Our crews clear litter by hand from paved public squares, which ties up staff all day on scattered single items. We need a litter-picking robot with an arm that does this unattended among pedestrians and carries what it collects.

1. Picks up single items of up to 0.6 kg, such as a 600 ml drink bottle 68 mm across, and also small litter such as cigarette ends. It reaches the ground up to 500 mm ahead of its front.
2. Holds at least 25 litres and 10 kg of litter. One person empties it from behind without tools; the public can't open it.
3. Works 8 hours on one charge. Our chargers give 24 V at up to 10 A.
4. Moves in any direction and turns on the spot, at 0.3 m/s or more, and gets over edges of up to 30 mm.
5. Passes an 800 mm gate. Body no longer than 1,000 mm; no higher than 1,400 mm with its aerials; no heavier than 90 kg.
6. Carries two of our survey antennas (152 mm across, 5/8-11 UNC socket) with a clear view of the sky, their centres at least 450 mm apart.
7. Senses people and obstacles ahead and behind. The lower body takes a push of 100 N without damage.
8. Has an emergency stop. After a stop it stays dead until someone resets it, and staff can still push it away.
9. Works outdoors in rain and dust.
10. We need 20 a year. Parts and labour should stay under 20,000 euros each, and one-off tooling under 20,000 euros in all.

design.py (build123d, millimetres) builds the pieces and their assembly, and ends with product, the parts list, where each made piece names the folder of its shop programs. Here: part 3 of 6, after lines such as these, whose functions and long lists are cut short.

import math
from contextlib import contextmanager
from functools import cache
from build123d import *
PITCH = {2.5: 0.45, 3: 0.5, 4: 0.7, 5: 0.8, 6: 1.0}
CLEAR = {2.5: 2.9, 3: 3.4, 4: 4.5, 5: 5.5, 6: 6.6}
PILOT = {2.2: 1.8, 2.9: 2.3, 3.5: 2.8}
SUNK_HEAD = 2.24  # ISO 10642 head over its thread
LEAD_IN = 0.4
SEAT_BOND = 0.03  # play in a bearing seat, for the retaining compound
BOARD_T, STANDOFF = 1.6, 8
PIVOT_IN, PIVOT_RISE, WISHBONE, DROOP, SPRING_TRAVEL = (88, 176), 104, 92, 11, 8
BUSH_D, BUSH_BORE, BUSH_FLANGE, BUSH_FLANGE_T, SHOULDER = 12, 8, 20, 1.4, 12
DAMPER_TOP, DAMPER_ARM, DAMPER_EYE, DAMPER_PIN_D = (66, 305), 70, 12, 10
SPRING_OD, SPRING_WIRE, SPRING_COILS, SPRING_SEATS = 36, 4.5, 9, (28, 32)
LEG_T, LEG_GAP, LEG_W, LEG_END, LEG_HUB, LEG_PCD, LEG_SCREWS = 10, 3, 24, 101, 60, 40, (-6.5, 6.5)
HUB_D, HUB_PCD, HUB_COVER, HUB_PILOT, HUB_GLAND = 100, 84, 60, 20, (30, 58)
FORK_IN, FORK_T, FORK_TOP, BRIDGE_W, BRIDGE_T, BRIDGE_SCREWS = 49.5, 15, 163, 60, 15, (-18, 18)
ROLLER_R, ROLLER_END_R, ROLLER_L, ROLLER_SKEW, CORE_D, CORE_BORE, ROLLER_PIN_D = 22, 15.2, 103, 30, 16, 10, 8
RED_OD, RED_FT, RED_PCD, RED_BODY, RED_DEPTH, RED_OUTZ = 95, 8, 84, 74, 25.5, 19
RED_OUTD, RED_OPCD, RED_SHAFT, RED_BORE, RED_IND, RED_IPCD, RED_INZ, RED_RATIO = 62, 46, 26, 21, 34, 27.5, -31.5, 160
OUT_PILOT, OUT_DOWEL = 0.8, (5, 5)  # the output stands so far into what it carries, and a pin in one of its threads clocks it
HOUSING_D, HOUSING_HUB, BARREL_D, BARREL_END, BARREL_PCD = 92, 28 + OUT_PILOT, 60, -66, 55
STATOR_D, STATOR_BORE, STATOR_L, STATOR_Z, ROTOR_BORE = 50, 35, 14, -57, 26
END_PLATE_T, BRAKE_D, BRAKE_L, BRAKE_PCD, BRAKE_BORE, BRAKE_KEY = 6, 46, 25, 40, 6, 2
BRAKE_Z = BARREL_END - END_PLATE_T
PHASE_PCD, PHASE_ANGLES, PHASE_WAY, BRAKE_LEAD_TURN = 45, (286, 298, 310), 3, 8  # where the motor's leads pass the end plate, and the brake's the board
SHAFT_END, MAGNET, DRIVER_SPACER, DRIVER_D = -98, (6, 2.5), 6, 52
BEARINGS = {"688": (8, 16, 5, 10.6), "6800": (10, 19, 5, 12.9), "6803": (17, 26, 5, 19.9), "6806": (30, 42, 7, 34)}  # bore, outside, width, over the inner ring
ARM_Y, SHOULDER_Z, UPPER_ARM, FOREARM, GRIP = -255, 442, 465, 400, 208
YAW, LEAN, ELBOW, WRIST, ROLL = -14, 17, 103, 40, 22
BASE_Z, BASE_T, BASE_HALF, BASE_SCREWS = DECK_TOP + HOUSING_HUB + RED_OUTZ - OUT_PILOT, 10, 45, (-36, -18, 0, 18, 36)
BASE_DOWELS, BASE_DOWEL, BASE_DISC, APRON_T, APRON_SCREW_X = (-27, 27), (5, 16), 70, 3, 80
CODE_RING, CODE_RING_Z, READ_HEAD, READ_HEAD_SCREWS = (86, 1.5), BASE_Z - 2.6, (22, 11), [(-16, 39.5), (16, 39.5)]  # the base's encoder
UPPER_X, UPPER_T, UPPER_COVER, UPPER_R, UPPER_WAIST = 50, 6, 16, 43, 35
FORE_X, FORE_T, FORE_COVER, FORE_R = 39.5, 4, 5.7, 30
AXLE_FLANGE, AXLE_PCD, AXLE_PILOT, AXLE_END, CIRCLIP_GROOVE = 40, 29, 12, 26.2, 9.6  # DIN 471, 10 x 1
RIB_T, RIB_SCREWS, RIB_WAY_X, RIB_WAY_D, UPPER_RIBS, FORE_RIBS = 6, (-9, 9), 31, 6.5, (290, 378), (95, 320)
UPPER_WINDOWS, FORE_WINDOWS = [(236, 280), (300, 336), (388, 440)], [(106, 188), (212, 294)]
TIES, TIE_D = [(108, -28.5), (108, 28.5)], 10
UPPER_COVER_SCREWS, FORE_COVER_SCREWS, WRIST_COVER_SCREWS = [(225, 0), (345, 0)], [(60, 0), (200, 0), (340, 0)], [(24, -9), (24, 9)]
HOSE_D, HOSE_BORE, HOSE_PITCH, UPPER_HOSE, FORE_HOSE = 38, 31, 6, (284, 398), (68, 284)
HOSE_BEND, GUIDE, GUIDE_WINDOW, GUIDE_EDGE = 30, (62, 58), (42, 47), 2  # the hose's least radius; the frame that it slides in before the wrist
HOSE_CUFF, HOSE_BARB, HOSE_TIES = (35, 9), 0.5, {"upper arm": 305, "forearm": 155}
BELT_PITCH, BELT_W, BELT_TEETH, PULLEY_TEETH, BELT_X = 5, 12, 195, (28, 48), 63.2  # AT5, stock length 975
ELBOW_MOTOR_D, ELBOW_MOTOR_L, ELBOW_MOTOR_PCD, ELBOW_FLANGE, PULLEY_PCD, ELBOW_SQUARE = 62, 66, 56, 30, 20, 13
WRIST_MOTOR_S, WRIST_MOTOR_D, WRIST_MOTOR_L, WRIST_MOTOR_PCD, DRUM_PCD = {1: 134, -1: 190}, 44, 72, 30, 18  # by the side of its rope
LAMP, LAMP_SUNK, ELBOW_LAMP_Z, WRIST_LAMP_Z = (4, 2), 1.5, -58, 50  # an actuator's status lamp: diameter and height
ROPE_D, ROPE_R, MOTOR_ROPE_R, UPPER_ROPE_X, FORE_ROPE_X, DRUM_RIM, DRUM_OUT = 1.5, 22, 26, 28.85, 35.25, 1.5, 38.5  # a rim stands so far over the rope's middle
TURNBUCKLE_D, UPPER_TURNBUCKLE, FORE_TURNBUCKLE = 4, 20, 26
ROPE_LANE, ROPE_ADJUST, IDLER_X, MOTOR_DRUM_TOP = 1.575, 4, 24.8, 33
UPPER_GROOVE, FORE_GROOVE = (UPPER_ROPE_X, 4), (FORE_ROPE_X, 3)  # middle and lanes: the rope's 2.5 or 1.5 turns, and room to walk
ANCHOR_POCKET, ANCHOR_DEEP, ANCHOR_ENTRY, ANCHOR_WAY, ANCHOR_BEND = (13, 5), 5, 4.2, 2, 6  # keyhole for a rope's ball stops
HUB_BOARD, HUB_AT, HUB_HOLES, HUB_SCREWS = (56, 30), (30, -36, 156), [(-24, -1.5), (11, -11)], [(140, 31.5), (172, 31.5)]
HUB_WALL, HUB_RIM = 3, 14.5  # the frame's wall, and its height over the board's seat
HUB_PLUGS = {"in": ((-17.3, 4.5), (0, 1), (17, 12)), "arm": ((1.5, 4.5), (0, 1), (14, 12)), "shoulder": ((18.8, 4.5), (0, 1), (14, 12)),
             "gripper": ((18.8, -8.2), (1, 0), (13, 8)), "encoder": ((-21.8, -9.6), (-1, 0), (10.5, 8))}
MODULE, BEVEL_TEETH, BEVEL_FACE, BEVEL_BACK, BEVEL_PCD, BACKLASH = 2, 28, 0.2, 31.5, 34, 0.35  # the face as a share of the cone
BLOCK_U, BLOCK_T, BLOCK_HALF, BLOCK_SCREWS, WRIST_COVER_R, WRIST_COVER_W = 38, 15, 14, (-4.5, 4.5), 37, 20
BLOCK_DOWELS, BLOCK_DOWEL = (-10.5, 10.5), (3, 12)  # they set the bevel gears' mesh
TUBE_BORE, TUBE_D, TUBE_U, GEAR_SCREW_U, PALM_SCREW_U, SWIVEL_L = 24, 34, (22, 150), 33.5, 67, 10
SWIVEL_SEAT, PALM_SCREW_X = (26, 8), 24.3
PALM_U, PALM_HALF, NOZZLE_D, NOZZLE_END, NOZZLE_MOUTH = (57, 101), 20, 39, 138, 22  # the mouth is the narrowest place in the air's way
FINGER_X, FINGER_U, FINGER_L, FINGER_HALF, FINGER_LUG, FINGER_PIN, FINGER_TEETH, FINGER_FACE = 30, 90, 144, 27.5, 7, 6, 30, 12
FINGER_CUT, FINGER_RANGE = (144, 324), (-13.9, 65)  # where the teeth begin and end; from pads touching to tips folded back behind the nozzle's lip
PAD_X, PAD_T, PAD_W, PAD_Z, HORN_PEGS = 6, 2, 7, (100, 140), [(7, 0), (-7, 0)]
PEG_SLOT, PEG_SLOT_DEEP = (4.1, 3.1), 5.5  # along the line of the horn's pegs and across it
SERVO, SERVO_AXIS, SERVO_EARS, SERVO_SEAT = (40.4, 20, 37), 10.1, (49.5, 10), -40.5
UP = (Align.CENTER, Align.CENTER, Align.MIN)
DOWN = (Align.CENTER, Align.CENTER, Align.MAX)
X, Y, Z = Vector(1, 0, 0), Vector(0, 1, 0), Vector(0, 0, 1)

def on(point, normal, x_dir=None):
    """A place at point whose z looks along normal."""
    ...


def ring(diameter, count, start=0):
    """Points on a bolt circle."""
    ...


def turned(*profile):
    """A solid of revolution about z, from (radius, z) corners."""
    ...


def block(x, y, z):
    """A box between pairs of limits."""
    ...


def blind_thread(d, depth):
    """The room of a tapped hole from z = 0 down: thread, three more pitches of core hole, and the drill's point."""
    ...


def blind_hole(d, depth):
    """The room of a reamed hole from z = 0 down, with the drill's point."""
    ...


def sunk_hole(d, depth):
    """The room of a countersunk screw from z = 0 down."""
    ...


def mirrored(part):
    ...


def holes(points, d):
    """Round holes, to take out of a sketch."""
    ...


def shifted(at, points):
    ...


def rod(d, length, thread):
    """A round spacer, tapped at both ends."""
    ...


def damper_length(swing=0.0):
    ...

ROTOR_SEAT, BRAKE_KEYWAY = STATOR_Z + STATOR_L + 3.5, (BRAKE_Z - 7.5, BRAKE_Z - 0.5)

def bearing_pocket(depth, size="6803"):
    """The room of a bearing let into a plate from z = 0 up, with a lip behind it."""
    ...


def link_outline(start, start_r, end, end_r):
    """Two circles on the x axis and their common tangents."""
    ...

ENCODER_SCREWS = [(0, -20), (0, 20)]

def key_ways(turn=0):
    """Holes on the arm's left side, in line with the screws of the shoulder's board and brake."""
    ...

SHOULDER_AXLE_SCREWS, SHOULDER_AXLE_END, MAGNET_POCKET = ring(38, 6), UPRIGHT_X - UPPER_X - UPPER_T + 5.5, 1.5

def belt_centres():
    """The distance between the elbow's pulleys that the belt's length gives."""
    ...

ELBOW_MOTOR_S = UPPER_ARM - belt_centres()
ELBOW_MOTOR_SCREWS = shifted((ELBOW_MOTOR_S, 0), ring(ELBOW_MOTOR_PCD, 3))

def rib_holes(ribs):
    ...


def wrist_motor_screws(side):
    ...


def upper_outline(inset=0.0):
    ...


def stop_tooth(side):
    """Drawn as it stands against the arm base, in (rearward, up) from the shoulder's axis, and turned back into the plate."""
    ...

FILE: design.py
def upper_plate(side):
    with BuildPart() as plate:
        with BuildSketch() as outline:
            add(upper_outline())
            add(link_outline(0, RED_OD / 2 + 1.5, ELBOW_MOTOR_S, UPPER_WAIST))
            Polygon(*stop_tooth(side)[::-1], align=None)
            for start, end in UPPER_WINDOWS:
                with Locations(((start + end) / 2, 0)):
                    RectangleRounded(end - start, 48, 7, mode=Mode.SUBTRACT)
            for points, d in [(rib_holes(UPPER_RIBS), CLEAR[3]), (TIES, CLEAR[4]), (UPPER_COVER_SCREWS, 3)]:
                add(holes(points, d), mode=Mode.SUBTRACT)
            with Locations(*wrist_motor_screws(-side)):  # the actuator slides to tension its rope
                SlotCenterToCenter(ROPE_ADJUST, CLEAR[4], mode=Mode.SUBTRACT)
        extrude(amount=UPPER_T)
        with Locations((UPPER_ARM, 0, 0)):
            add(bearing_pocket(UPPER_T), mode=Mode.SUBTRACT)
    return plate.part


def make_upper_plate_right():
    with BuildPart() as plate:
        add(upper_plate(1))
        with BuildSketch():
            Circle(BARREL_D / 2 + 0.15)
            add(holes(ring(RED_PCD, 6, 30), CLEAR[4]))
            add(holes(HUB_SCREWS, CLEAR[3]))
            with Locations((ELBOW_MOTOR_S, 0)):  # the actuator slides to tension the belt
                SlotCenterToCenter(3, ELBOW_FLANGE + 1)
            with Locations(*ELBOW_MOTOR_SCREWS):
                SlotCenterToCenter(3, CLEAR[4])
        extrude(amount=UPPER_T, mode=Mode.SUBTRACT)
        with Locations(*[(x, y, UPPER_T) for x, y in TIES]):  # the tie rods' screws lie flush beside the belt
            add(sunk_hole(4, UPPER_T), mode=Mode.SUBTRACT)
    return plate.part


def make_upper_plate_left():
    with BuildPart() as plate:
        add(upper_plate(-1))
        with BuildSketch():
            Circle(10)
            add(holes(SHOULDER_AXLE_SCREWS, CLEAR[4]))
            add(key_ways())
            add(holes(shifted((UPPER_ARM, 0), ENCODER_SCREWS), 3))
            with Locations((ELBOW_MOTOR_S, 0)):
                Circle(20)
            with Locations((WRIST_MOTOR_S[-1] - 2, 0)):
                Circle(20)
        extrude(amount=UPPER_T, mode=Mode.SUBTRACT)
    return plate.part


def cover_posts(points, height, seat):
    """Posts inside a cover, and the counterbored holes to take out of them."""
    with BuildPart() as posts:
        with Locations(*points):
            Cylinder(4.8, height - 0.5, align=UP)
    with BuildPart() as bores:
        with Locations(*[(x, y, seat) for x, y in points]):
            Cylinder(CLEAR[3] / 2, 2 * seat + 2)
            Cylinder(3.1, height + 3, align=UP)
    return posts.part, bores.part


ASLANT = Rot(0, 0, 45)


def aslant(part):
    """A long cover, laid corner to corner in the printer's room."""
    with BuildPart() as laid:
        with Locations(ASLANT):
            add(part)
    return laid.part


def make_upper_cover():
    posts, bores = cover_posts(UPPER_COVER_SCREWS, UPPER_COVER, 6)
    with BuildPart() as cover:
        extrude(upper_outline(), amount=UPPER_COVER, dir=Z)
        chamfer(cover.edges().group_by(Axis.Z)[-1], 1.6)
        extrude(upper_outline(1.8), amount=UPPER_COVER - 1.6, dir=Z, mode=Mode.SUBTRACT)
        with Locations((UPPER_ARM, 0, UPPER_COVER)):
            add(turned((0, 0), (38, 0), (36.5, 1.5), (31, 1.5), (30.5, 0.7), (0, 0.7)))
        Cylinder(RED_OD / 2 + 1.5, 60, mode=Mode.SUBTRACT)
        add(posts)
        add(bores, mode=Mode.SUBTRACT)
    return aslant(cover.part)


def make_tie_rod():
    return rod(TIE_D, 2 * UPPER_X, 4)


def rib(half, frame=None, window=None):
    """Ties the two side plates and carries the hose, in a ring that grips it unless a frame and its window are given; the ropes pass beside it."""
    with BuildPart() as plate:
        with BuildSketch() as outline:
            Rectangle(2 * half, 28)
            add(frame or holes([(0, 0)], HOSE_D + 12))
            fillet([v for v in outline.vertices() if abs(v.X) < half - 1 and abs(abs(v.Y) - 14) < 0.1], 5)
            add(window or holes([(0, 0)], HOSE_D - 0.3), mode=Mode.SUBTRACT)
            with Locations((-RIB_WAY_X, 0), (RIB_WAY_X, 0)):  # ways for the gripper's lead
                Circle(RIB_WAY_D / 2, mode=Mode.SUBTRACT)
        extrude(amount=RIB_T)
        with Locations(*[on((side * half, y, RIB_T / 2), X * side) for y in RIB_SCREWS for side in (1, -1)]):
            add(blind_thread(3, 8), mode=Mode.SUBTRACT)
    return plate.part


def make_upper_rib():
    return rib(UPPER_X)


def make_forearm_rib():
    return rib(FORE_X)


def rounded(size, corner):
    with BuildSketch() as outline:
        RectangleRounded(*size, corner)
    return outline.sketch


def guide_window():
    return rounded(GUIDE_WINDOW, 8)


def guide_blank():
    return rib(FORE_X, rounded(GUIDE, 4), guide_window())


def make_hose_guide():
    """The forearm's last rib lets the hose slide and tilt, so that all its length from the first rib takes part in the wrist's bend."""
    with BuildPart() as guide:
        add(guide_blank())
        rims = [e for level in (0, -1) for e in guide.edges().group_by(Axis.Z)[level]]
        fillet([e for e in rims if all(abs(c) < size / 2 + 0.1 for c, size in zip(e.center(), GUIDE_WINDOW))], GUIDE_EDGE)
    return guide.part


def make_hub_frame():
    """The pale frame round the hub board, in the upper arm's coordinates."""
    (x, y, s), (length, width) = HUB_AT, HUB_BOARD
    with BuildPart() as frame:
        add(block((x - width / 2 - HUB_WALL, x + width / 2 + HUB_WALL), (y - HUB_RIM, y + 5), (s - length / 2 - HUB_WALL, s + length / 2 + HUB_WALL)))
        add(block((UPPER_X - 10, UPPER_X), (y + 1, y + 10), (s - 22, s + 22)))
        add(block((x - width / 2 - 0.3, x + width / 2 + 0.3), (y - HUB_RIM, y), (s - length / 2 - 0.3, s + length / 2 + 0.3)), mode=Mode.SUBTRACT)
        add(block((x - width / 2 + 1, x + 9), (y - 1, y + 6), (s - 20, s + 20)), mode=Mode.SUBTRACT)
        add(block((x - width / 2 + 1, x + width / 2 - 1), (y - 1, y + 2.2), (s - length / 2 - 0.3, s + length / 2 + 0.3)), mode=Mode.SUBTRACT)  # room for the plugs' pins
        for (u, v), (du, dv), (wide, high) in HUB_PLUGS.values():
            with Locations(on((x - v, y - 0.5, s + u), -Y, (-dv, 0, du))):
                Box(width / 2, wide, high, align=(Align.MIN, Align.CENTER, Align.MIN), mode=Mode.SUBTRACT)
        with Locations(*[on((x - v, y, s + u), Y) for u, v in HUB_HOLES]):
            Cylinder(2.8, 3, align=UP)
            Cylinder(PILOT[2.2] / 2, 12, mode=Mode.SUBTRACT)
        with Locations(*[on((UPPER_X, -v, u), X) for u, v in HUB_SCREWS]):
            Cylinder(PILOT[2.9] / 2, 18, mode=Mode.SUBTRACT)
    return frame.part


def axle_screws(s):
    return shifted((s, 0), ring(AXLE_PCD, 4, 45))


def make_forearm_plate():
    with BuildPart() as plate:
        with BuildSketch():
            add(link_outline(0, FORE_R, FOREARM, FORE_R))
            for start, end in FORE_WINDOWS:
                with Locations(((start + end) / 2, 0)):
                    SlotOverall(end - start, 34, mode=Mode.SUBTRACT)
            for points, d in [([(0, 0), (FOREARM, 0)], AXLE_PILOT), (rib_holes(FORE_RIBS), CLEAR[3]), (FORE_COVER_SCREWS, 3)]:
                add(holes(points, d), mode=Mode.SUBTRACT)
        extrude(amount=FORE_T)
        with Locations(*[on((x, y, 0), -Z) for x, y in axle_screws(0) + axle_screws(FOREARM)]):
            add(sunk_hole(4, FORE_T), mode=Mode.SUBTRACT)
    return plate.part


def make_forearm_cover():
    posts, bores = cover_posts(FORE_COVER_SCREWS, FORE_COVER, 2.4)
    with BuildPart() as cover:
        extrude(link_outline(0, FORE_R, FOREARM, FORE_R), amount=FORE_COVER, dir=Z)
        chamfer(cover.edges().group_by(Axis.Z)[-1], 1.5)
        extrude(link_outline(0, FORE_R - 2, FOREARM, FORE_R - 2), amount=FORE_COVER - 1.8, dir=Z, mode=Mode.SUBTRACT)
        add(block((0, FOREARM), (-1, 1), (0.5, FORE_COVER - 1)))  # rib
        extrude(holes([(0, 0), (FOREARM, 0)], AXLE_FLANGE + 1), amount=FORE_COVER, mode=Mode.SUBTRACT)
        add(posts)
        add(bores, mode=Mode.SUBTRACT)
    return aslant(cover.part)


DRUM_BEARING_X = DRUM_OUT + 0.2 - 2 * BEARINGS["6800"][2]


def arm_axle(end):
    """A stub on a forearm plate, with z counted from the arm's middle: a rope drum turns on its inner end, the next link on its outer."""
    inner, outer, pilot, plate, c = BEARINGS["6800"][0] / 2, BEARINGS["6803"][0] / 2, AXLE_PILOT / 2 - 0.015, FORE_X + FORE_T, LEAD_IN
    with BuildPart() as axle:
        add(turned((0, AXLE_END), (inner - c, AXLE_END), (inner, AXLE_END + c), (inner, DRUM_BEARING_X - 1.1), (CIRCLIP_GROOVE / 2, DRUM_BEARING_X - 1.1), (CIRCLIP_GROOVE / 2, DRUM_BEARING_X), (inner, DRUM_BEARING_X), (inner, DRUM_OUT + 0.2), (pilot, DRUM_OUT + 0.2),
                   (pilot, plate), (AXLE_FLANGE / 2, plate), (AXLE_FLANGE / 2, UPPER_X - 0.5), (9.7, UPPER_X - 0.5), (9.7, UPPER_X), (outer, UPPER_X), (outer, end - c), (outer - c, end), (0, end)))
        with Locations(*[(x, y, plate) for x, y in axle_screws(0)]):
            Cylinder(2, 20, mode=Mode.SUBTRACT)
    return axle.part


ARM_AXLE_END = UPPER_X + UPPER_T - 0.5


def make_arm_axle():
    """At the elbow's left side, the output encoder's magnet is bonded in the pocket in its end."""
    with BuildPart() as axle:
        add(arm_axle(ARM_AXLE_END))
        with Locations((0, 0, ARM_AXLE_END)):
            Cylinder(MAGNET[0] / 2 + 0.025, MAGNET_POCKET, align=DOWN, mode=Mode.SUBTRACT)
    return axle.part


ELBOW_SQUARE_Z, ELBOW_AXLE_END = BELT_X - BELT_W / 2 - 0.6, 68.2


def make_elbow_axle():
    # Its end is milled square for the pulley
    with BuildPart() as axle:
        add(arm_axle(ELBOW_AXLE_END))
        with BuildSketch(Plane.XY.offset(ELBOW_SQUARE_Z)):
            Circle(AXLE_FLANGE / 2)
            Rectangle(ELBOW_SQUARE - 0.03, ELBOW_SQUARE - 0.03, mode=Mode.SUBTRACT)
        extrude(amount=ELBOW_AXLE_END - ELBOW_SQUARE_Z, mode=Mode.SUBTRACT)
    return axle.part


def groove(z, lanes, rope_r=ROPE_R):
    """A groove in a drum's rim for so many turns of rope side by side, from below up."""
    floor, top, half = rope_r - ROPE_D / 2, rope_r + DRUM_RIM, lanes * ROPE_LANE / 2
    return [(top, z - half), (floor, z - half), (floor, z + half), (top, z + half)]


def drum_bore(start):
    """Seat of two bearings, from the drum's outer face in to a lip."""
    r = (BEARINGS["6800"][1] + SEAT_BOND) / 2
    return [(r + LEAD_IN, DRUM_OUT), (r, DRUM_OUT - LEAD_IN), (r, DRUM_BEARING_X), (8.6, DRUM_BEARING_X), (8.6, start)]


def rope_way(rope_r):
    """The floor of a rope's slot, as (x, y): from the stops' pocket along a chord, and round a bend on to the groove's floor."""
    floor = rope_r - ROPE_D / 2
    x = floor - ANCHOR_DEEP - ROPE_D / 2
    turn = math.acos((x - ANCHOR_BEND) / (floor - ANCHOR_BEND))
    return [(x, 0), (x, (floor - ANCHOR_BEND) * math.sin(turn)), (floor * math.cos(turn), floor * math.sin(turn))]


def way_levels(z, lanes):
    """(side, z) of a groove's two slots: the ends leave at opposite edges, so that one winds into the lanes that the other leaves."""
    return [(side, z + side * ((lanes * ROPE_LANE - ANCHOR_WAY) / 2 - 0.1)) for side in (1, -1)]


def anchors(rope_r, *grooves):
    """Keyholes on +x, worked from the rim with the drum in place: a ball stop drops through the entry into the pocket, and the rope draws it under its slot."""
    pocket, top = rope_r - ROPE_D / 2 - ANCHOR_DEEP, rope_r + DRUM_RIM + 1
    with BuildPart() as rooms:
        with BuildSketch():
            with Locations((pocket, 0)):
                SlotOverall(*ANCHOR_POCKET, rotation=90)
        extrude(amount=DRUM_OUT + 1)
        for z, lanes in grooves:
            with Locations(on((pocket, 0, z), X)):
                Cylinder(ANCHOR_ENTRY / 2, top - pocket, align=UP)
            for side, level in way_levels(z, lanes):
                start, bend, end = [(x, side * y) for x, y in rope_way(rope_r)]
                with BuildSketch(Plane.XY.offset(level)):
                    with BuildLine():
                        TangentArc(bend, end, tangent=(0, side))
                        Polyline(end, (end[0], side * top), (top, side * top), (top, 0), start, bend)
                    make_face()
                extrude(amount=ANCHOR_WAY / 2, both=True)
                with Locations(on((pocket, 0, level), X)):
                    Cylinder(ANCHOR_WAY / 2, top - pocket, align=UP)
    return rooms.part


MOTOR_DRUM_X, SIDE_GEAR_TURN = WRIST_MOTOR_L + 3 - UPPER_X, 180 / BEVEL_TEETH  # half a tooth
# Where each drum's keyhole points, from the way that its link runs, with elbow and wrist straight. Both ends of a rope then have the same wrap:
# 450 degrees in the upper arm, of which the joints' ranges unwind 340, and 270 in the forearm, of which they unwind 200
ANCHOR_TURN = {"motor": 180, "idler": 0, "wrist": 180}


def make_motor_drum():
    top, r = MOTOR_DRUM_TOP, MOTOR_ROPE_R + DRUM_RIM
    with BuildPart() as drum:
        add(turned((4.02, MOTOR_DRUM_X), (r, MOTOR_DRUM_X), *groove(*UPPER_GROOVE, MOTOR_ROPE_R), (r, top), (4.02, top)))
        with Locations(*[(x, y, top) for x, y in ring(DRUM_PCD, 3)]):
            Cylinder(CLEAR[3] / 2, 20, mode=Mode.SUBTRACT)
        add(anchors(MOTOR_ROPE_R, UPPER_GROOVE), mode=Mode.SUBTRACT)
    return drum.part


def make_idler_drum():
    r = ROPE_R + DRUM_RIM
    with BuildPart() as drum:
        add(turned((r, IDLER_X), *groove(*UPPER_GROOVE), *groove(*FORE_GROOVE), (r, DRUM_OUT), *drum_bore(IDLER_X)))
        add(anchors(ROPE_R, UPPER_GROOVE, FORE_GROOVE), mode=Mode.SUBTRACT)
    return drum.part


def make_wrist_drum():
    r = ROPE_R + DRUM_RIM
    with BuildPart() as drum:
        add(turned((12.9, 27.2), (12.9, BEVEL_BACK), (r, BEVEL_BACK), *groove(*FORE_GROOVE), (r, DRUM_OUT), *drum_bore(27.2)))
        with Locations(*[(x, y, DRUM_OUT) for x, y in ring(BEVEL_PCD, 3, SIDE_GEAR_TURN - ANCHOR_TURN["wrist"])]):
            Cylinder(1.5, 20, mode=Mode.SUBTRACT)
        add(anchors(ROPE_R, FORE_GROOVE), mode=Mode.SUBTRACT)
    return drum.part


def tooth(teeth):
    """An involute tooth of 20 degrees: (height over the pitch line, half width) at root, flank and tip."""
    pitch, pressure = MODULE * teeth / 2, math.radians(20)
    base = pitch * math.cos(pressure)

    def flank(r):
        roll = math.acos(min(base / r, 1))
        half = (math.pi * MODULE - BACKLASH) / (4 * pitch) + math.tan(pressure) - pressure - math.tan(roll) + roll
        return r * math.cos(half) - pitch, r * math.sin(half)
    low = max(base - pitch, -MODULE)
    return [flank(pitch + h) for h in (-1.25 * MODULE - 0.6, low, (low + MODULE) / 2, MODULE)]


def tooth_outline(teeth):
    root, low, mid, tip = tooth(teeth)
    root = (root[0], low[1] + 0.1)
    flip = lambda p: (p[0], -p[1])
    with BuildLine() as outline:
        Polyline(flip(low), flip(root), root, low)
        ThreePointArc(low, mid, tip)
        Line(tip, flip(tip))
        ThreePointArc(flip(tip), flip(mid), flip(low))
    return outline.wire()

def bevel_gear(*hub):
    """A mitre gear whose cone's apex is the origin; hub goes on from the back cone to the bore."""
    r, inner, dip = MODULE * BEVEL_TEETH / 2, 1 - BEVEL_FACE, 1.25 * MODULE / math.sqrt(2)
    heel, toe = (r - dip, r + dip), ((r - dip) * inner, (r + dip) * inner)
    profile = tooth_outline(BEVEL_TEETH * math.sqrt(2))
    ends = [Plane((r * k, 0, r * k), x_dir=(1, 0, -1), z_dir=(1, 0, 1)) * profile.transform_geometry(Matrix([[k, 0, 0, 0], [0, k, 0, 0], [0, 0, k, 0]])) for k in (0.995, inner + 0.005)]
    with BuildPart() as gear:
        add(turned(toe, heel, *hub, (hub[-1][0], 24.5), (sum(toe) - 24.5, 24.5)))
        with PolarLocations(0, BEVEL_TEETH):
            add(Solid.make_loft(ends, ruled=True))
    return gear.part


def make_side_gear():
    with BuildPart() as gear:
        add(bevel_gear((MODULE * BEVEL_TEETH - BEVEL_BACK, BEVEL_BACK), (13, BEVEL_BACK)))
        with Locations(*[on((x, y, 24.5), -Z) for x, y in ring(BEVEL_PCD, 3)]):
            add(sunk_hole(3, 8), mode=Mode.SUBTRACT)
    return gear.part


TUBE_SEAT = BEARINGS["6806"][0] / 2


def cross_screws(r, u, way=Y):
    return [on(way * side * r + Z * u, way * side) for side in (1, -1)]


def make_roll_gear():
    with BuildPart() as gear:
        add(bevel_gear((22, MODULE * BEVEL_TEETH - 22), (22, BLOCK_U - 0.6), (16.8, BLOCK_U - 0.6), (16.8, BLOCK_U), (TUBE_SEAT + 0.1, BLOCK_U)))
        with Locations(*cross_screws(18, GEAR_SCREW_U)):
            Cylinder(CLEAR[3] / 2, 8, mode=Mode.SUBTRACT)
            Cylinder(2.95, 10, align=UP, mode=Mode.SUBTRACT)
    return gear.part


BLOCK_HOLES, BLOCK_DOWEL_HOLES = ([(BLOCK_U + BLOCK_T / 2, y) for y in row] for row in (BLOCK_SCREWS, BLOCK_DOWELS))
BLOCK_DOWEL_SEATS, BLOCK_DOWEL_DEEP = [on((side * UPPER_X, y, BLOCK_T / 2), X * side) for side in (1, -1) for y in BLOCK_DOWELS], BLOCK_DOWEL[1] - UPPER_T + 1


def make_wrist_plate():
    with BuildPart() as plate:
        with BuildSketch():
            add(link_outline(0, 22, BLOCK_U + BLOCK_T - 14, 14))
            with Locations((BLOCK_U + BLOCK_T / 2, 0)):
                Rectangle(BLOCK_T, 2 * BLOCK_HALF)
            add(holes(BLOCK_HOLES, CLEAR[4]), mode=Mode.SUBTRACT)
            add(holes(BLOCK_DOWEL_HOLES, BLOCK_DOWEL[0] + SEAT_BOND), mode=Mode.SUBTRACT)
            add(holes(WRIST_COVER_SCREWS, 3), mode=Mode.SUBTRACT)
        extrude(amount=UPPER_T)
        add(bearing_pocket(UPPER_T), mode=Mode.SUBTRACT)
    return plate.part


def make_wrist_block():
    """Holds the two roll bearings, which go in from z = 0 against a lip."""
    _, outside, width, _ = BEARINGS["6806"]
    r = (outside + SEAT_BOND) / 2
    with BuildPart() as housing:
        with BuildSketch() as outline:
            Rectangle(2 * UPPER_X, 2 * BLOCK_HALF)
            Circle(outside / 2 + 5)
            fillet([v for v in outline.vertices() if abs(v.X) < UPPER_X - 1 and abs(abs(v.Y) - BLOCK_HALF) < 0.1], 6)
        extrude(amount=BLOCK_T)
        add(turned((0, 0), (r + LEAD_IN, 0), (r, LEAD_IN), (r, 2 * width), (outside / 2 - 2, 2 * width), (outside / 2 - 2, BLOCK_T), (0, BLOCK_T)), mode=Mode.SUBTRACT)
        with Locations(*[on((side * UPPER_X, y, BLOCK_T / 2), X * side) for y in BLOCK_SCREWS for side in (1, -1)]):
            add(blind_thread(4, 12), mode=Mode.SUBTRACT)
        with Locations(*BLOCK_DOWEL_SEATS):
            add(blind_hole(BLOCK_DOWEL[0], BLOCK_DOWEL_DEEP), mode=Mode.SUBTRACT)
    return housing.part


def make_wrist_cover():
    """z = 0 is the wrist plate's outer face; its foot wraps under the block."""
    foot, top = BLOCK_U + BLOCK_T + 0.6, WRIST_COVER_W - UPPER_T
    posts, bores = cover_posts(WRIST_COVER_SCREWS, top, 6)
    with BuildPart() as cover:
        extrude(Pos(0, 0, 0.3 - UPPER_T) * link_outline(0, WRIST_COVER_R, foot - 10, 25), amount=WRIST_COVER_W - 0.3, dir=Z)
        add(block((-50, foot + 2.4), (-50, 50), (-30, 30)), mode=Mode.INTERSECT)
        chamfer(cover.edges().group_by(Axis.Z)[-1], 3)
        with BuildSketch(Plane.XY.offset(-UPPER_T)):
            add(link_outline(0, WRIST_COVER_R - 2.4, foot - 10, 22.6))
            with Locations((foot, 0)):
                Rectangle(200, 100, align=(Align.MAX, Align.CENTER), mode=Mode.INTERSECT)
        extrude(amount=WRIST_COVER_W - 3, mode=Mode.SUBTRACT)
        add(block((foot, foot + 2.4), (-16, 16), (-UPPER_T - 9, -4)))
        with Locations(*[(x, y, 0.2) for x, y in BLOCK_DOWEL_HOLES]):  # pegs that keep the dowels in
            Cylinder(2, top - 1, align=UP)
        with Locations((0, 0, top)):
            add(turned((0, 0), (33, 0), (31.5, 1.5), (29.5, 1.5), (29, 0.7), (0, 0.7)))
        add(posts)
        add(bores, mode=Mode.SUBTRACT)
    return cover.part


def make_suction_tube():
    """The roll shaft: air passes through it from the nozzle to the hose. The swivel is let into its end, so that the bore has no step."""
    (top, end), shoulder, bore, seat, c = TUBE_U, BLOCK_U + 2 * BEARINGS["6806"][2], TUBE_BORE / 2, SWIVEL_SEAT[0] / 2 + 0.05, LEAD_IN
    with BuildPart() as tube:
        add(turned((bore, top + SWIVEL_SEAT[1]), (seat, top + SWIVEL_SEAT[1]), (seat, top + c), (seat + c, top), (TUBE_SEAT - c, top), (TUBE_SEAT, top + c), (TUBE_SEAT, shoulder),
                   (TUBE_D / 2, shoulder), (TUBE_D / 2, end - c), (TUBE_D / 2 - c, end), (bore, end)))
        for u, d, way in ((GEAR_SCREW_U, 3, Y), (PALM_SCREW_U, 4, X)):
            with Locations(on((0, 0, u), way)):
                Cylinder(d / 2, 2 * TUBE_D, mode=Mode.SUBTRACT)
    return tube.part


SERVO_PLACE = on((FINGER_X, SERVO_SEAT, FINGER_U), Y, X)
SERVO_HOLES = [(SERVO_AXIS - SERVO[0] / 2 + a * SERVO_EARS[0] / 2, b * SERVO_EARS[1] / 2) for a in (1, -1) for b in (1, -1)]


def make_palm():
    """In the hand's coordinates: z along the tool from the wrist's centre, fingers at +x and -x, the servo behind."""
    top, low = PALM_U
    knuckle = low - FINGER_U
    with BuildPart() as palm:
        with BuildSketch(Plane.XZ):
            with Locations((0, FINGER_U)):
                SlotCenterToCenter(2 * FINGER_X, 2 * knuckle)
            Polygon((-26, top), (26, top), (FINGER_X + 4, FINGER_U), (-FINGER_X - 4, FINGER_U), align=None)
        extrude(amount=PALM_HALF, both=True)
        with Locations((0, 0, low - 1)):
            Cylinder(PALM_HALF, 8, align=UP)
        with Locations((0, 0, low)):
            Cylinder(NOZZLE_D / 2, NOZZLE_END - low, align=UP)
        add(block((-12, 26), (SERVO_SEAT, 1 - PALM_HALF), (top, top + 14)))
        add(block((-12, 49), (SERVO_SEAT, SERVO_SEAT + 8), (top + 13, FINGER_U + 14)))
        with Locations(SERVO_PLACE):
            with Locations((SERVO_AXIS - SERVO[0] / 2, 0, 0)):
                Box(SERVO[0] + 0.5, SERVO[1] + 0.5, 18, mode=Mode.SUBTRACT)
            with Locations(*SERVO_HOLES):
                Cylinder(PILOT[2.9] / 2, 17, mode=Mode.SUBTRACT)
        Cylinder(TUBE_D / 2 + 0.1, 2 * NOZZLE_END + 2, mode=Mode.SUBTRACT)
        with Locations(*[on((x, 0, FINGER_U), Y) for x in (-FINGER_X, FINGER_X)]):
            Cylinder(FINGER_PIN / 2 + 0.05, 2 * PALM_HALF, mode=Mode.SUBTRACT)
        with Locations(*cross_screws(PALM_SCREW_X, PALM_SCREW_U, X)):
            Cylinder(CLEAR[4] / 2, 20, mode=Mode.SUBTRACT)
            Cylinder(4.2, 10, align=UP, mode=Mode.SUBTRACT)
    return palm.part


def finger_outline():
    """A claw seen from outside, with y along the tool from its pivot."""
    with BuildSketch() as outline:
        with BuildLine():
            flank = TangentArc((FINGER_HALF, 69), (5, FINGER_L), tangent=(0, 1))
            Polyline((0, -14), (FINGER_HALF, -14), flank @ 0)
            Line(flank @ 1, (0, FINGER_L))
            mirror(about=Plane.YZ)
        make_face()
    return outline.sketch


def finger(phase):
    """A claw about its pivot (y), with x outward and z along the tool; its front lug is a half gear."""
    lug, gap, pitch, step = 13, FINGER_HALF - FINGER_LUG, MODULE * FINGER_TEETH / 2, 360 / FINGER_TEETH
    first, last = FINGER_CUT[0] + phase * step, FINGER_CUT[1] - phase * step
    with BuildPart() as claw:
        with BuildSketch(Plane.XZ):
            with BuildLine():
                back = ThreePointArc((lug, -2), (29, 64), (PAD_X + 5, FINGER_L))
                Polyline(back @ 1, (PAD_X, FINGER_L), (PAD_X, PAD_Z[0] - 2))
                belly = ThreePointArc((PAD_X, PAD_Z[0] - 2), (16, 54), (2, 12))
                Polyline(belly @ 1, (0, 0), back @ 0)
            make_face()
            Circle(lug)
        extrude(amount=FINGER_HALF, both=True)
        with BuildSketch(Plane.YZ):
            add(finger_outline())
            with Locations((0, 60)):
                SlotOverall(68, 26, rotation=90, mode=Mode.SUBTRACT)
            RectangleRounded(2 * gap, 36, 3, mode=Mode.SUBTRACT)
        extrude(amount=40, both=True, mode=Mode.INTERSECT)
        with BuildSketch(Plane.XZ.offset(-gap)):
            Circle(pitch - 1.25 * MODULE)
            Polygon((0, 0), *[ring(4 * pitch, 1, a)[0] for a in (FINGER_CUT[0] - step / 2, 200, 270, FINGER_CUT[1] + step / 2)], align=None, mode=Mode.INTERSECT)
            Circle(lug)
            with PolarLocations(pitch, round((last - first) / step) + 1, first, last - first, endpoint=True):
                add(Face(tooth_outline(FINGER_TEETH)))
        extrude(amount=FINGER_FACE, dir=Y)
        with Locations(on((0, 0, 0), Y)):
            Cylinder(FINGER_PIN / 2 + 0.125, 80, mode=Mode.SUBTRACT)
    return claw.part


def make_driven_finger():
    with BuildPart() as claw:
        add(finger(0))
        with BuildSketch(Plane.XZ.offset(FINGER_HALF)):  # the horn's pegs drive on the flanks of two radial slots, whatever their distance
            with Locations(*HORN_PEGS):
                SlotOverall(*PEG_SLOT)
        extrude(amount=-PEG_SLOT_DEEP, mode=Mode.SUBTRACT)
    return claw.part


def make_following_finger():
    return mirrored(finger(0.5))


def make_finger_pad():
    """A horseshoe along the claw's edges: a bottle lies on its two legs, far apart, and so can't twist."""
    with BuildPart() as pad:
        with BuildSketch() as outline:
            add(finger_outline())
            with Locations((0, PAD_Z[0])):
                Rectangle(2 * FINGER_HALF + 2, PAD_Z[1] - PAD_Z[0], align=(Align.CENTER, Align.MIN), mode=Mode.INTERSECT)
            inside, crown = outline.sketch.bounding_box().max.X - PAD_W, PAD_Z[1] - 1.5 * PAD_W
            Polygon((-inside, PAD_Z[0]), (inside, PAD_Z[0]), (PAD_W, crown), (-PAD_W, crown), align=None, mode=Mode.SUBTRACT)
            fillet(outline.vertices(), 2)
        extrude(amount=PAD_T)
    return pad.part


# ======== Bought parts ========

SCREW_KINDS = {"Cap screw": "ISO4762 M", "Button screw": "ISO7380 M", "Sunk screw": "ISO10642 M", "Tapping screw": "TAPPING ", "Set screw": "ISO4026 M"}
CAP_HEAD = {2.5: 4.5, 3: 5.5, 4: 7, 5: 8.5, 6: 10}
KEY = {2.5: 2, 3: 2.5, 4: 3, 5: 4, 6: 5}


def socket(solid, z, across, deep):
    with BuildPart() as screw:
        add(solid)
        with BuildSketch(Plane.XY.offset(z)):
            RegularPolygon(across / 2, 6, major_radius=False)
        extrude(amount=-deep, mode=Mode.SUBTRACT)
    return screw.part


def make_screw(kind, d, length):
    r = d / 2
    shank = [(0, -length), (r - 0.12 * d, -length), (r, 0.12 * d - length)]
    if kind == "Cap screw":
        return socket(turned(*shank, (r, 0), (CAP_HEAD[d] / 2, 0), (CAP_HEAD[d] / 2, d), (0, d)), d, KEY[d], 0.55 * d)
    if kind == "Button screw":
        return socket(turned(*shank, (r, 0), (0.95 * d, 0), (0.95 * d, 0.1 * d), (0.75 * d, 0.37 * d), (0.42 * d, 0.55 * d), (0, 0.55 * d)), 0.55 * d, 0.62 * d, 0.33 * d)
    if kind == "Sunk screw":
        return socket(turned(*shank, (r, r - SUNK_HEAD * r), (SUNK_HEAD * r, 0), (0, 0)), 0, 0.62 * d, 0.4 * d)
    if kind == "Set screw":
        return socket(turned(*shank, (r, 0), (0, 0)), 0, r, 0.5 * d)
    with BuildPart() as screw:
        add(turned((0, -length), (0.1 * d, -length), (r, 0.8 * d - length), (r, 0), (0.95 * d, 0), (0.95 * d, 0.45 * d), (0.62 * d, 0.83 * d), (0, 0.83 * d)))
        with Locations((0, 0, 0.83 * d)):
            for turn in (0, 90):
                Box(d, 0.2 * d, 0.9 * d, rotation=(0, 0, turn), mode=Mode.SUBTRACT)
    return screw.part


def make_pivot_screw():
    """ISO 7379; z = 0 is the end of the shoulder."""
    r, top = BUSH_BORE / 2, SHOULDER + 5.5
    return socket(turned((0, -11), (2.4, -11), (3, -10.4), (3, -2.6), (2.29, -2.6), (2.29, 0), (r - 0.24, 0), (r, 0.24), (r, SHOULDER - 2), (0.94 * r, SHOULDER - 2), (0.94 * r, SHOULDER),
                         (6.5, SHOULDER), (6.5, top - 0.52), (5.98, top), (0, top)), top, 4, 3.3)


def sleeve(bore, outside, low, high):
    return turned((bore / 2, low), (outside / 2, low), (outside / 2, high), (bore / 2, high))


def nut(d, across, height):
    with BuildPart() as part:
        with BuildSketch():
            RegularPolygon(across / 2, 6, major_radius=False)
            Circle(d / 2, mode=Mode.SUBTRACT)
        extrude(amount=height)
    return part.part


def make_inner_ring(size):
    bore, _, width, land = BEARINGS[size]
    return sleeve(bore, land, 0, width)


def make_outer_ring(size):
    _, outside, width, land = BEARINGS[size]
    return sleeve(land + 0.4, outside, 0, width)


def make_e_clip():
    with BuildPart() as clip:
        with BuildSketch():
            Circle(8)
            Circle(4, mode=Mode.SUBTRACT)
            Rectangle(10, 7, align=(Align.MIN, Align.CENTER), mode=Mode.SUBTRACT)
        extrude(amount=1)
    return clip.part


def make_circlip():
    """DIN 471, 10 x 1; it sits on the groove's floor and thins towards its lugs."""
    inner, back, lug, wide, gap = CIRCLIP_GROOVE / 2, 1.8, 3.3, 3, 2.4
    across = (gap + wide) / 2
    with BuildPart() as clip:
        with BuildSketch() as flat:
            with Locations((0, 0.2 * back)):
                Circle(inner + 0.8 * back)
            with Locations((-across, -0.6 * inner), (across, -0.6 * inner)):
                Rectangle(wide, inner + lug, align=(Align.CENTER, Align.MAX))
            Circle(inner + lug, mode=Mode.INTERSECT)
            Circle(inner, mode=Mode.SUBTRACT)
            Rectangle(gap, inner + 2 * lug, align=(Align.CENTER, Align.MAX), mode=Mode.SUBTRACT)
            fillet(flat.vertices(), 0.15 * back)
            down = math.sqrt((inner + lug - 1.5) ** 2 - across ** 2)
            with Locations((-across, -down), (across, -down)):  # for the pliers
                Circle(0.75, mode=Mode.SUBTRACT)
        extrude(amount=1)
    return clip.part


def make_roller_bush():
    bore, seat = ROLLER_PIN_D / 2, CORE_BORE / 2
    return turned((bore, -9), (seat - 0.46, -9), (seat, -8.2), (seat, 0), (7.5, 0), (7.5, 0.88), (7.38, 1), (bore + 0.3, 1), (bore, 0.7))


def parallel_key(width, length):
    with BuildPart() as key:
        with BuildSketch():
            SlotOverall(length, width)
        extrude(amount=width)
    return key.part


def make_brake_key():
    return parallel_key(BRAKE_KEY, BRAKE_KEYWAY[1] - BRAKE_KEYWAY[0])


def make_lead_sleeve():
    return sleeve(2, PHASE_WAY - 0.05, BRAKE_Z, BARREL_END + 2)


def make_encoder_magnet():
    return sleeve(0, MAGNET[0], 0, MAGNET[1])


def make_driver_spacer():
    return sleeve(3.2, 6, 0, DRIVER_SPACER)


def dowel(d, length):
    r, c = d / 2, d / 10
    return turned((0, 0), (r - c, 0), (r, c), (r, length - c), (r - c, length), (0, length))


def make_output_dowel():
    """A ground locating pin on an M4 stud, with a hexagon socket in its nose."""
    with BuildPart() as pin:
        add(dowel(*OUT_DOWEL))
        Cylinder(2, OUT_DOWEL[1], align=DOWN)
        with BuildSketch(Plane.XY.offset(OUT_DOWEL[1])):
            RegularPolygon(1.25, 6, major_radius=False)
        extrude(amount=-2.5, mode=Mode.SUBTRACT)
    return pin.part


def make_base_dowel():
    """Ground to m6, 0.01 tight in the arm base. Its head is tapped for a puller."""
    return drilled(dowel(BASE_DOWEL[0] + 0.01, BASE_DOWEL[1]), threads(3, [(0, 0)], BASE_DOWEL[1], -6))


def make_wrist_dowel():
    """Ground to m6, 0.01 tight in the wrist block."""
    return dowel(BLOCK_DOWEL[0] + 0.01, BLOCK_DOWEL[1])


def make_finger_pin():
    return sleeve(0, FINGER_PIN, 0, 2 * FINGER_HALF)


def make_board_standoff():
    across, stud, undercut = 5.5, 6, 1.5 * PITCH[3]
    with BuildPart() as standoff:
        Cylinder(0.59 * across, STANDOFF, align=UP)
        chamfer(standoff.edges().filter_by(GeomType.CIRCLE), 0.08 * across)
        with BuildSketch():
            RegularPolygon(across / 2, 6, major_radius=False, rotation=30)
        extrude(amount=STANDOFF, mode=Mode.INTERSECT)
        with Locations((0, 0, STANDOFF)):
            Cylinder(1.5, stud, align=DOWN, mode=Mode.SUBTRACT)
        Cylinder(1.5 - 0.65 * PITCH[3], undercut, align=DOWN)
        with Locations((0, 0, -undercut)):
            Cylinder(1.5, stud - undercut, align=DOWN)
        chamfer(standoff.edges().group_by(Axis.Z)[0], 0.6 * PITCH[3])
    return standoff.part


def threads(d, points, z, depth):
    """Tapped holes of a bought part, from level z by depth along its z."""
    return [{"male": False, "d": d, "pitch": PITCH[d], "from": [x, y, z], "to": [x, y, z + depth]} for x, y in points]


def drilled(solid, *sets):
    """The solid with the tapped holes that threads() lists."""
    with BuildPart() as part:
        add(solid)
        for hole in (h for s in sets for h in s):
            start, end = Vector(hole["from"]), Vector(hole["to"])
            with Locations(on(start, end - start)):
                Cylinder(hole["d"] / 2, (end - start).length, align=UP, mode=Mode.SUBTRACT)
    return part.part


# Strain wave reducer, hollow unit 20
RED_OUT_THREADS, RED_IN_THREADS = threads(4, ring(RED_OPCD, 8), RED_OUTZ, -7), threads(3, ring(RED_IPCD, 6), RED_INZ, 4.5)


def make_reducer_housing():
    body, out, shaft = RED_BODY / 2, RED_OUTD / 2 + 0.45, RED_SHAFT / 2 + 0.45
    with BuildPart() as case:
        add(turned((shaft, -RED_DEPTH), (body - 0.8, -RED_DEPTH), (body, 0.8 - RED_DEPTH), (body, 0), (RED_OD / 2, 0), (RED_OD / 2, RED_FT), (body, RED_FT), (body, RED_OUTZ - 1), (out, RED_OUTZ - 1), (out, 2), (shaft, 2)))
        extrude(holes(ring(RED_PCD, 12), 3.5), amount=RED_FT, mode=Mode.SUBTRACT)
    return case.part


def make_reducer_output():
    return drilled(sleeve(RED_SHAFT + 0.9, RED_OUTD, 2.3, RED_OUTZ), RED_OUT_THREADS)


def make_reducer_input():
    bore, step = RED_BORE / 2, -RED_DEPTH - 0.4
    return drilled(turned((bore, RED_INZ), (RED_IND / 2, RED_INZ), (RED_IND / 2, step), (RED_SHAFT / 2, step), (RED_SHAFT / 2, RED_OUTZ + 1), (bore, RED_OUTZ + 1)), RED_IN_THREADS)


def make_stator():
    bore, r, top = STATOR_BORE / 2, STATOR_D / 2, STATOR_Z + STATOR_L
    with BuildPart() as stator:
        add(turned((bore, STATOR_Z), (bore + 1.3, STATOR_Z), (bore + 1.3, STATOR_Z - 4), (r - 1.6, STATOR_Z - 4), (r - 1.6, STATOR_Z), (r, STATOR_Z), (r, top), (r - 1.6, top), (r - 1.6, top + 4), (bore + 1.3, top + 4), (bore + 1.3, top), (bore, top)))
        with Locations((0, 0, STATOR_Z - 5), (0, 0, top + 5)):  # gaps between the 18 coils
            with PolarLocations(r - 4, 18):
                Box(8, 0.8, 8, mode=Mode.SUBTRACT)
    return stator.part


def make_rotor():
    return sleeve(ROTOR_BORE, STATOR_BORE - 1.2, STATOR_Z - 2, STATOR_Z + STATOR_L + 2)


def make_brake_body():
    """Coil, armature and the three sleeves that it stands on; z = 0 is the face that it bolts to."""
    with BuildPart() as brake:
        add(sleeve(11.5, BRAKE_D, 4, BRAKE_L))
        extrude(holes(ring(BRAKE_PCD, 3, 90), 5), amount=5)
        extrude(holes(ring(BRAKE_PCD, 3, 90), 3.2), amount=BRAKE_L, mode=Mode.SUBTRACT)
    return brake.part


def make_brake_disc():
    with BuildPart() as disc:
        add(turned((BRAKE_BORE / 2, 0.05), (16.5, 0.05), (16.5, 3.95), (5.25, 3.95), (5.25, 8), (BRAKE_BORE / 2, 8)))
        Box(BRAKE_KEY, BRAKE_BORE / 2 + 1, 20, align=(Align.CENTER, Align.MIN, Align.CENTER), mode=Mode.SUBTRACT)
    return disc.part


def make_shoulder_encoder():
    with BuildPart() as encoder:
        add(turned((0, 1.5), (6, 1.5), (6, 0), (25, 0), (25, 3), (14, 3), (14, 7), (0, 7)))
        extrude(holes(ENCODER_SCREWS, CLEAR[3]), amount=3, mode=Mode.SUBTRACT)
    return encoder.part


def make_elbow_encoder():
    return make_shoulder_encoder()


def make_code_ring():
    """Bonded round the base reducer's housing, which stands still."""
    return sleeve(RED_BODY + 0.05, CODE_RING[0], 0, CODE_RING[1])


def make_read_head():
    """Turns with the arm base, whose top is z = 0, and looks down on the code ring through its notch."""
    (width, depth), (x, _) = READ_HEAD, READ_HEAD_SCREWS[1]
    with BuildPart() as head:
        add(block((-width / 2, width / 2), (BASE_HALF - depth, BASE_HALF), (0.5 - BASE_T, 10)))
        add(block((-width / 2, width / 2), (RED_BODY / 2 + 0.5, BASE_HALF), (CODE_RING_Z + CODE_RING[1] + 0.5 - BASE_Z - BASE_T, 0)))
        add(block((-x - 4, x + 4), (BASE_HALF - depth, BASE_HALF), (0, 3)))
        extrude(holes(READ_HEAD_SCREWS, CLEAR[3]), amount=3, mode=Mode.SUBTRACT)
    return head.part


# Leg actuator: z = 0 is its back, on the fork; the output looks toward the wheel's middle
HUB_FACE = FORK_IN - LEG_GAP / 2 - LEG_T
HUB_THREADS, LEG_THREADS = threads(5, ring(HUB_PCD, 4), 0, 12), threads(5, ring(LEG_PCD, 4, 45), HUB_FACE, -11)


def make_leg_actuator():
    r, face = HUB_D / 2, HUB_FACE - 4.5
    case = turned((0, -10), (HUB_COVER / 2 - 1, -10), (HUB_COVER / 2, -9), (HUB_COVER / 2, 0), (r, 0), (r, face - 1), (r - 1, face), (28.3, face), (28.3, face - 10), (0, face - 10))
    gland = on((0, r - 1, FORK_IN - HUB_GLAND[0]), Y) * sleeve(0, 12, 0, HUB_GLAND[1] - r + 1)
    return drilled(case + gland, HUB_THREADS)


def make_leg_actuator_output():
    return drilled(turned((0, HUB_FACE - 14.2), (28, HUB_FACE - 14.2), (28, HUB_FACE), (HUB_PILOT / 2, HUB_FACE), (HUB_PILOT / 2, HUB_FACE + 3), (0, HUB_FACE + 3)), LEG_THREADS)


# Coil-over damper: z runs from the upper eye to the lower
DAMPER_L = damper_length()
PISTON = (66, 74)
STROKE = (damper_length(-SPRING_TRAVEL) - DAMPER_L, damper_length(SPRING_TRAVEL) - DAMPER_L)


def with_eye(solid, z):
    with BuildPart() as part:
        add(solid)
        with Locations(on((0, 0, z), Y)):
            Cylinder(10, DAMPER_EYE)
            Cylinder(DAMPER_PIN_D / 2, 30, mode=Mode.SUBTRACT)
    return part.part


def make_damper_body():
    seat, start, end = SPRING_SEATS[0], PISTON[0] + STROKE[0], PISTON[1] + STROKE[1]
    return with_eye(turned((0, 7), (5.5, 7), (5.5, 12), (11, 14), (11, seat - 6), (19, seat - 6), (19, seat), (11, seat), (11, 104), (4.05, 104), (4.05, end), (8.05, end), (8.05, start), (0, start)), 0)


def make_damper_rod():
    seat = DAMPER_L - SPRING_SEATS[1]
    return with_eye(turned((0, PISTON[0]), (8, PISTON[0]), (8, PISTON[1]), (4, PISTON[1]), (4, seat), (19, seat), (19, seat + 3), (5.5, seat + 9), (5.5, DAMPER_L - 7), (0, DAMPER_L - 7)), DAMPER_L)


SPRING_L, SPRING_FREE = DAMPER_L - sum(SPRING_SEATS), 125


def make_damper_spring():
    """Wound, with its ends ground flat."""
    turn, r = Helix(SPRING_L / SPRING_COILS, SPRING_L, (SPRING_OD - SPRING_WIRE) / 2), SPRING_WIRE / 2
    with BuildPart() as spring:
        with BuildSketch(Plane(turn @ 0, z_dir=turn % 0)):
            Circle(r)
        sweep(path=turn, is_frenet=True)
        Box(2 * SPRING_OD, 2 * SPRING_OD, SPRING_L, align=UP, mode=Mode.INTERSECT)
    return spring.part


# Arm actuators: z counts from the face that is screwed to the plate, in to the arm's middle for the wrist's two and outward for the elbow's
ELBOW_OUT = BELT_X - BELT_W / 2 - 0.8 - UPPER_X
ELBOW_THREADS, PULLEY_THREADS = threads(4, ring(ELBOW_MOTOR_PCD, 3), 0, -8), threads(4, ring(PULLEY_PCD, 3), ELBOW_OUT, -10)
WRIST_THREADS, DRUM_THREADS = threads(4, ring(WRIST_MOTOR_PCD, 3, 60), 0, 7), threads(3, ring(DRUM_PCD, 3), WRIST_MOTOR_L + 3, -7)
ELBOW_LAMP, WRIST_LAMP = on((0, ELBOW_MOTOR_D / 2 - LAMP_SUNK, ELBOW_LAMP_Z), Y), on((0, LAMP_SUNK + 1 - WRIST_MOTOR_D / 2, WRIST_LAMP_Z), -Y)


def make_elbow_lamp():
    return dowel(*LAMP)


def make_wrist_lamp():
    return make_elbow_lamp()


def with_lamp_seat(case, seat):
    with BuildPart() as actuator:
        add(case)
        with Locations(seat):
            Cylinder(LAMP[0] / 2, LAMP[1], align=UP, mode=Mode.SUBTRACT)
    return actuator.part


def make_elbow_actuator():
    r, well = ELBOW_MOTOR_D / 2, ELBOW_FLANGE / 2 + 0.3
    case = turned((0, -ELBOW_MOTOR_L), (r - 3, -ELBOW_MOTOR_L), (r, 3 - ELBOW_MOTOR_L), (r, -30), (r - 1, -30), (r - 1, -27), (r, -27), (r, 0), (well, 0), (well, -8), (0, -8))
    return with_lamp_seat(drilled(case, ELBOW_THREADS), ELBOW_LAMP)


def make_elbow_actuator_output():
    return drilled(sleeve(0, ELBOW_FLANGE, -7.7, ELBOW_OUT), PULLEY_THREADS)


def make_wrist_actuator():
    r, end = WRIST_MOTOR_D / 2, WRIST_MOTOR_L
    case = turned((0, 0), (r, 0), (r, 40), (r - 1, 40), (r - 1, end), (13.3, end), (13.3, end - 7), (0, end - 7))
    return with_lamp_seat(drilled(case, WRIST_THREADS), WRIST_LAMP)


def make_wrist_actuator_output():
    end = WRIST_MOTOR_L
    return drilled(turned((0, end - 6.7), (13, end - 6.7), (13, end + 3), (4, end + 3), (4, end + 6), (0, end + 6)), DRUM_THREADS)


# AT5 belt: the small pulley is its origin, the large one lies on x
BELT_R, BELT_SPAN, BELT_LAND, BELT_BACK, BELT_TOOTH = [n * BELT_PITCH / math.tau for n in PULLEY_TEETH], belt_centres(), 0.6, 0.9, 1.2
BELT_SLANT = math.asin((BELT_R[0] - BELT_R[1]) / BELT_SPAN)
BELT_RUN = BELT_SPAN * math.cos(BELT_SLANT)
BELT_WRAP = BELT_R[1] * (math.pi - 2 * BELT_SLANT)


def belt_point(s, h):
    """The point s along the pitch line, clockwise from the top of the small pulley, and h outside it."""
    (small, large), a = BELT_R, BELT_SLANT
    if s < BELT_RUN:
        return (small + h) * math.sin(a) + s * math.cos(a), (small + h) * math.cos(a) - s * math.sin(a)
    if (s := s - BELT_RUN) < BELT_WRAP:
        return BELT_SPAN + (large + h) * math.sin(a + s / large), (large + h) * math.cos(a + s / large)
    if (s := s - BELT_WRAP) < BELT_RUN:
        return BELT_SPAN + (large + h) * math.sin(a) - s * math.cos(a), -(large + h) * math.cos(a) - s * math.sin(a)
    t = a - math.pi / 2 - (s - BELT_RUN) / small
    return (small + h) * math.cos(t), (small + h) * math.sin(t)


def make_elbow_belt():
    shape = [(-1.7, -BELT_LAND), (-1.2, -BELT_LAND - BELT_TOOTH), (1.2, -BELT_LAND - BELT_TOOTH), (1.7, -BELT_LAND)]
    with BuildPart() as belt:
        with BuildSketch():
            add(link_outline(0, BELT_R[0] + BELT_BACK, BELT_SPAN, BELT_R[1] + BELT_BACK))
            Polygon(*reversed([belt_point((k + 0.5) * BELT_PITCH + u, h) for k in range(BELT_TEETH) for u, h in shape]), align=None, mode=Mode.SUBTRACT)
        extrude(amount=BELT_W / 2, both=True)
    return belt.part


def pulley_rim(which, first):
    """A toothed outline with a groove where the belt's tooth lies that is first along its pitch line."""
    r, (x, y) = BELT_R[which] - BELT_LAND - 0.05, belt_point(first, 0)
    with BuildSketch() as rim_outline:
        Circle(r)
        with PolarLocations(r, PULLEY_TEETH[which], math.degrees(math.atan2(y, x - which * BELT_SPAN))):
            Polygon((0.1, -1.95), (0.1, 1.95), (-1.3, 1.35), (-1.3, -1.35), align=None, mode=Mode.SUBTRACT)
    return rim_outline.sketch


def make_motor_pulley():
    half = BELT_W / 2
    with BuildPart() as pulley:
        extrude(pulley_rim(0, (BELT_TEETH - 0.5) * BELT_PITCH), amount=half + 0.2, both=True)
        for z in (-half - 0.8, half + 0.2):
            add(sleeve(0, 2 * BELT_R[0] + 3, z, z + 0.6))
        with Locations(*[(x, y, half + 0.8) for x, y in ring(PULLEY_PCD, 3)]):
            add(sunk_hole(4, BELT_W + 2), mode=Mode.SUBTRACT)
    return pulley.part


PULLEY_SET = [{"male": False, "d": 4, "pitch": PITCH[4], "from": list(way * 20), "to": list(way * (ELBOW_SQUARE / 2 - 0.5))} for way in (X, Y)]


def make_elbow_pulley():
    """Its square bore carries the torque; a set screw on each of two flats takes out the play."""
    with BuildPart() as pulley:
        extrude(pulley_rim(1, (math.ceil(BELT_RUN / BELT_PITCH) + 0.5) * BELT_PITCH), amount=BELT_X - ELBOW_SQUARE_Z, both=True)
        Box(ELBOW_SQUARE, ELBOW_SQUARE, 20, mode=Mode.SUBTRACT)
        with Locations(*[on(way * 20, way) for way in (X, Y)]):
            Cylinder(2.25, 20, align=UP, mode=Mode.SUBTRACT)
    return drilled(pulley.part, PULLEY_SET)


def rope_loop(span, first_r, turnbuckle=0, run=0):
    """Wire rope round two drums, in two lengths whose ball stops lie in the drums. turnbuckle is that part's length;
    it is rigged at mid-span with elbow and wrist straight, and has moved by the far drum's turn of run degrees."""
    # It makes 2.5 turns on each drum in the upper arm and 1.5 in the forearm; half a turn is drawn
    slant = math.asin((first_r - ROPE_R) / span)
    start = Plane((first_r * math.sin(slant), first_r * math.cos(slant), 0), x_dir=Z, z_dir=(math.cos(slant), -math.sin(slant), 0))
    track = link_outline(0, first_r, span, ROPE_R).face().outer_wire()
    with BuildPart() as rope:
        with BuildSketch(start):
            Circle(ROPE_D / 2)
        sweep(path=track)
        if turnbuckle:
            with Locations(start.offset(span / 2 - math.radians(run) * ROPE_R)):
                Cylinder(TURNBUCKLE_D / 2, turnbuckle)
    return rope.part


def make_right_arm_rope():
    # Over the whole ranges of elbow, pitch and roll its turnbuckle travels 261 of the 311 between the drums
    return rope_loop(UPPER_ARM - WRIST_MOTOR_S[1], MOTOR_ROPE_R, UPPER_TURNBUCKLE, ELBOW + WRIST - ROLL)


def make_left_arm_rope():
    return rope_loop(UPPER_ARM - WRIST_MOTOR_S[-1], MOTOR_ROPE_R)


def make_forearm_rope():
    # Its turnbuckle travels 154 of the 374 between the drums; both copies are drawn with it at mid-span
    return rope_loop(FOREARM, ROPE_R, FORE_TURNBUCKLE)


def hose(start, end):
    crest, root = HOSE_D / 2, HOSE_D / 2 - 2
    wave = [(r, start + HOSE_PITCH * k + dz) for k in range(round((end - start) / HOSE_PITCH)) for r, dz in ((root, 0), (crest, 1.6), (crest, 4.4))]
    return turned((HOSE_BORE / 2, start), *wave, (root, end), (HOSE_BORE / 2, end))


def make_upper_arm_hose():
    return hose(*UPPER_HOSE)


def make_forearm_hose():
    return hose(*FORE_HOSE)


def make_swivel_spigot():
    """Bonded in the suction tube; z = 0 is the tube's end."""
    bore, r = TUBE_BORE / 2, SWIVEL_SEAT[0] / 2
    return turned((bore, -SWIVEL_L), (r, -SWIVEL_L), (r, -1), (r + 1.5, -1), (r + 1.5, 0), (r, 0), (r, SWIVEL_SEAT[1]), (bore, SWIVEL_SEAT[1]))


def spigot(bore, length):
    """A barbed tail for the hose, from its end at z = 0 down."""
    r = HOSE_BORE / 2
    return turned((bore / 2, 0), (r - LEAD_IN, 0), (r + HOSE_BARB, -2.4), (r, -2.4), (r, -length), (bore / 2, -length))


def make_swivel_cuff():
    with BuildPart() as cuff:
        with Locations(on((0, 0, -SWIVEL_L), -Z)):
            add(spigot(SWIVEL_SEAT[0] + 0.1, SWIVEL_L - 1.1))
    return cuff.part


def make_hose_cuff():
    """The hose's smooth end; z = 0 is the end of the tail that it is pushed on."""
    return sleeve(HOSE_BORE, HOSE_CUFF[0], 0.2 - HOSE_CUFF[1], 0)


def make_hose_clip():
    with BuildPart() as clip:
        add(sleeve(HOSE_CUFF[0], HOSE_CUFF[0] + 1.2, -8, -3))
        add(block((-3, 3), (HOSE_CUFF[0] / 2 + 0.2, HOSE_CUFF[0] / 2 + 2.6), (-8, -3)))
    return clip.part


def make_hose_tie():
    with BuildPart() as tie:
        add(sleeve(HOSE_D, HOSE_D + 2, -1.25, 1.25))
        add(block((-2.3, 2.3), (HOSE_D / 2 + 0.2, HOSE_D / 2 + 4), (-2.3, 2.3)))
    return tie.part


def make_nozzle_lip():
    grip, end = TUBE_D / 2 - 0.4, TUBE_U[1]
    return turned((grip, NOZZLE_END), (NOZZLE_D / 2, NOZZLE_END), (NOZZLE_D / 2 + 1, end + 3), (NOZZLE_MOUTH / 2 + 2, end + 3), (NOZZLE_MOUTH / 2, end), (grip, end))


HORN_FACE = -FINGER_HALF - SERVO_SEAT


def make_servo():
    """z = 0 is the face of its ears; the output looks up."""
    middle = SERVO_AXIS - SERVO[0] / 2
    with BuildPart() as case:
        with Locations((middle, 0, 7.5)):
            Box(*SERVO, align=DOWN)
        with Locations((middle, 0, 0)):
            Box(54.5, SERVO[1], 2.5, align=DOWN)
        Cylinder(6.5, 9, align=UP)
        with Locations(*SERVO_HOLES):
            Cylinder(1.7, 6, mode=Mode.SUBTRACT)
    return case.part


def make_servo_horn():
    with BuildPart() as horn:
        add(turned((0, 9.05), (4, 9.05), (4, HORN_FACE - 2.5), (9.7, HORN_FACE - 2.5), (9.7, HORN_FACE), (0, HORN_FACE)))
        with Locations(*[(x, y, HORN_FACE) for x, y in HORN_PEGS]):
            Cylinder(1.5, 5, align=UP)
    return horn.part
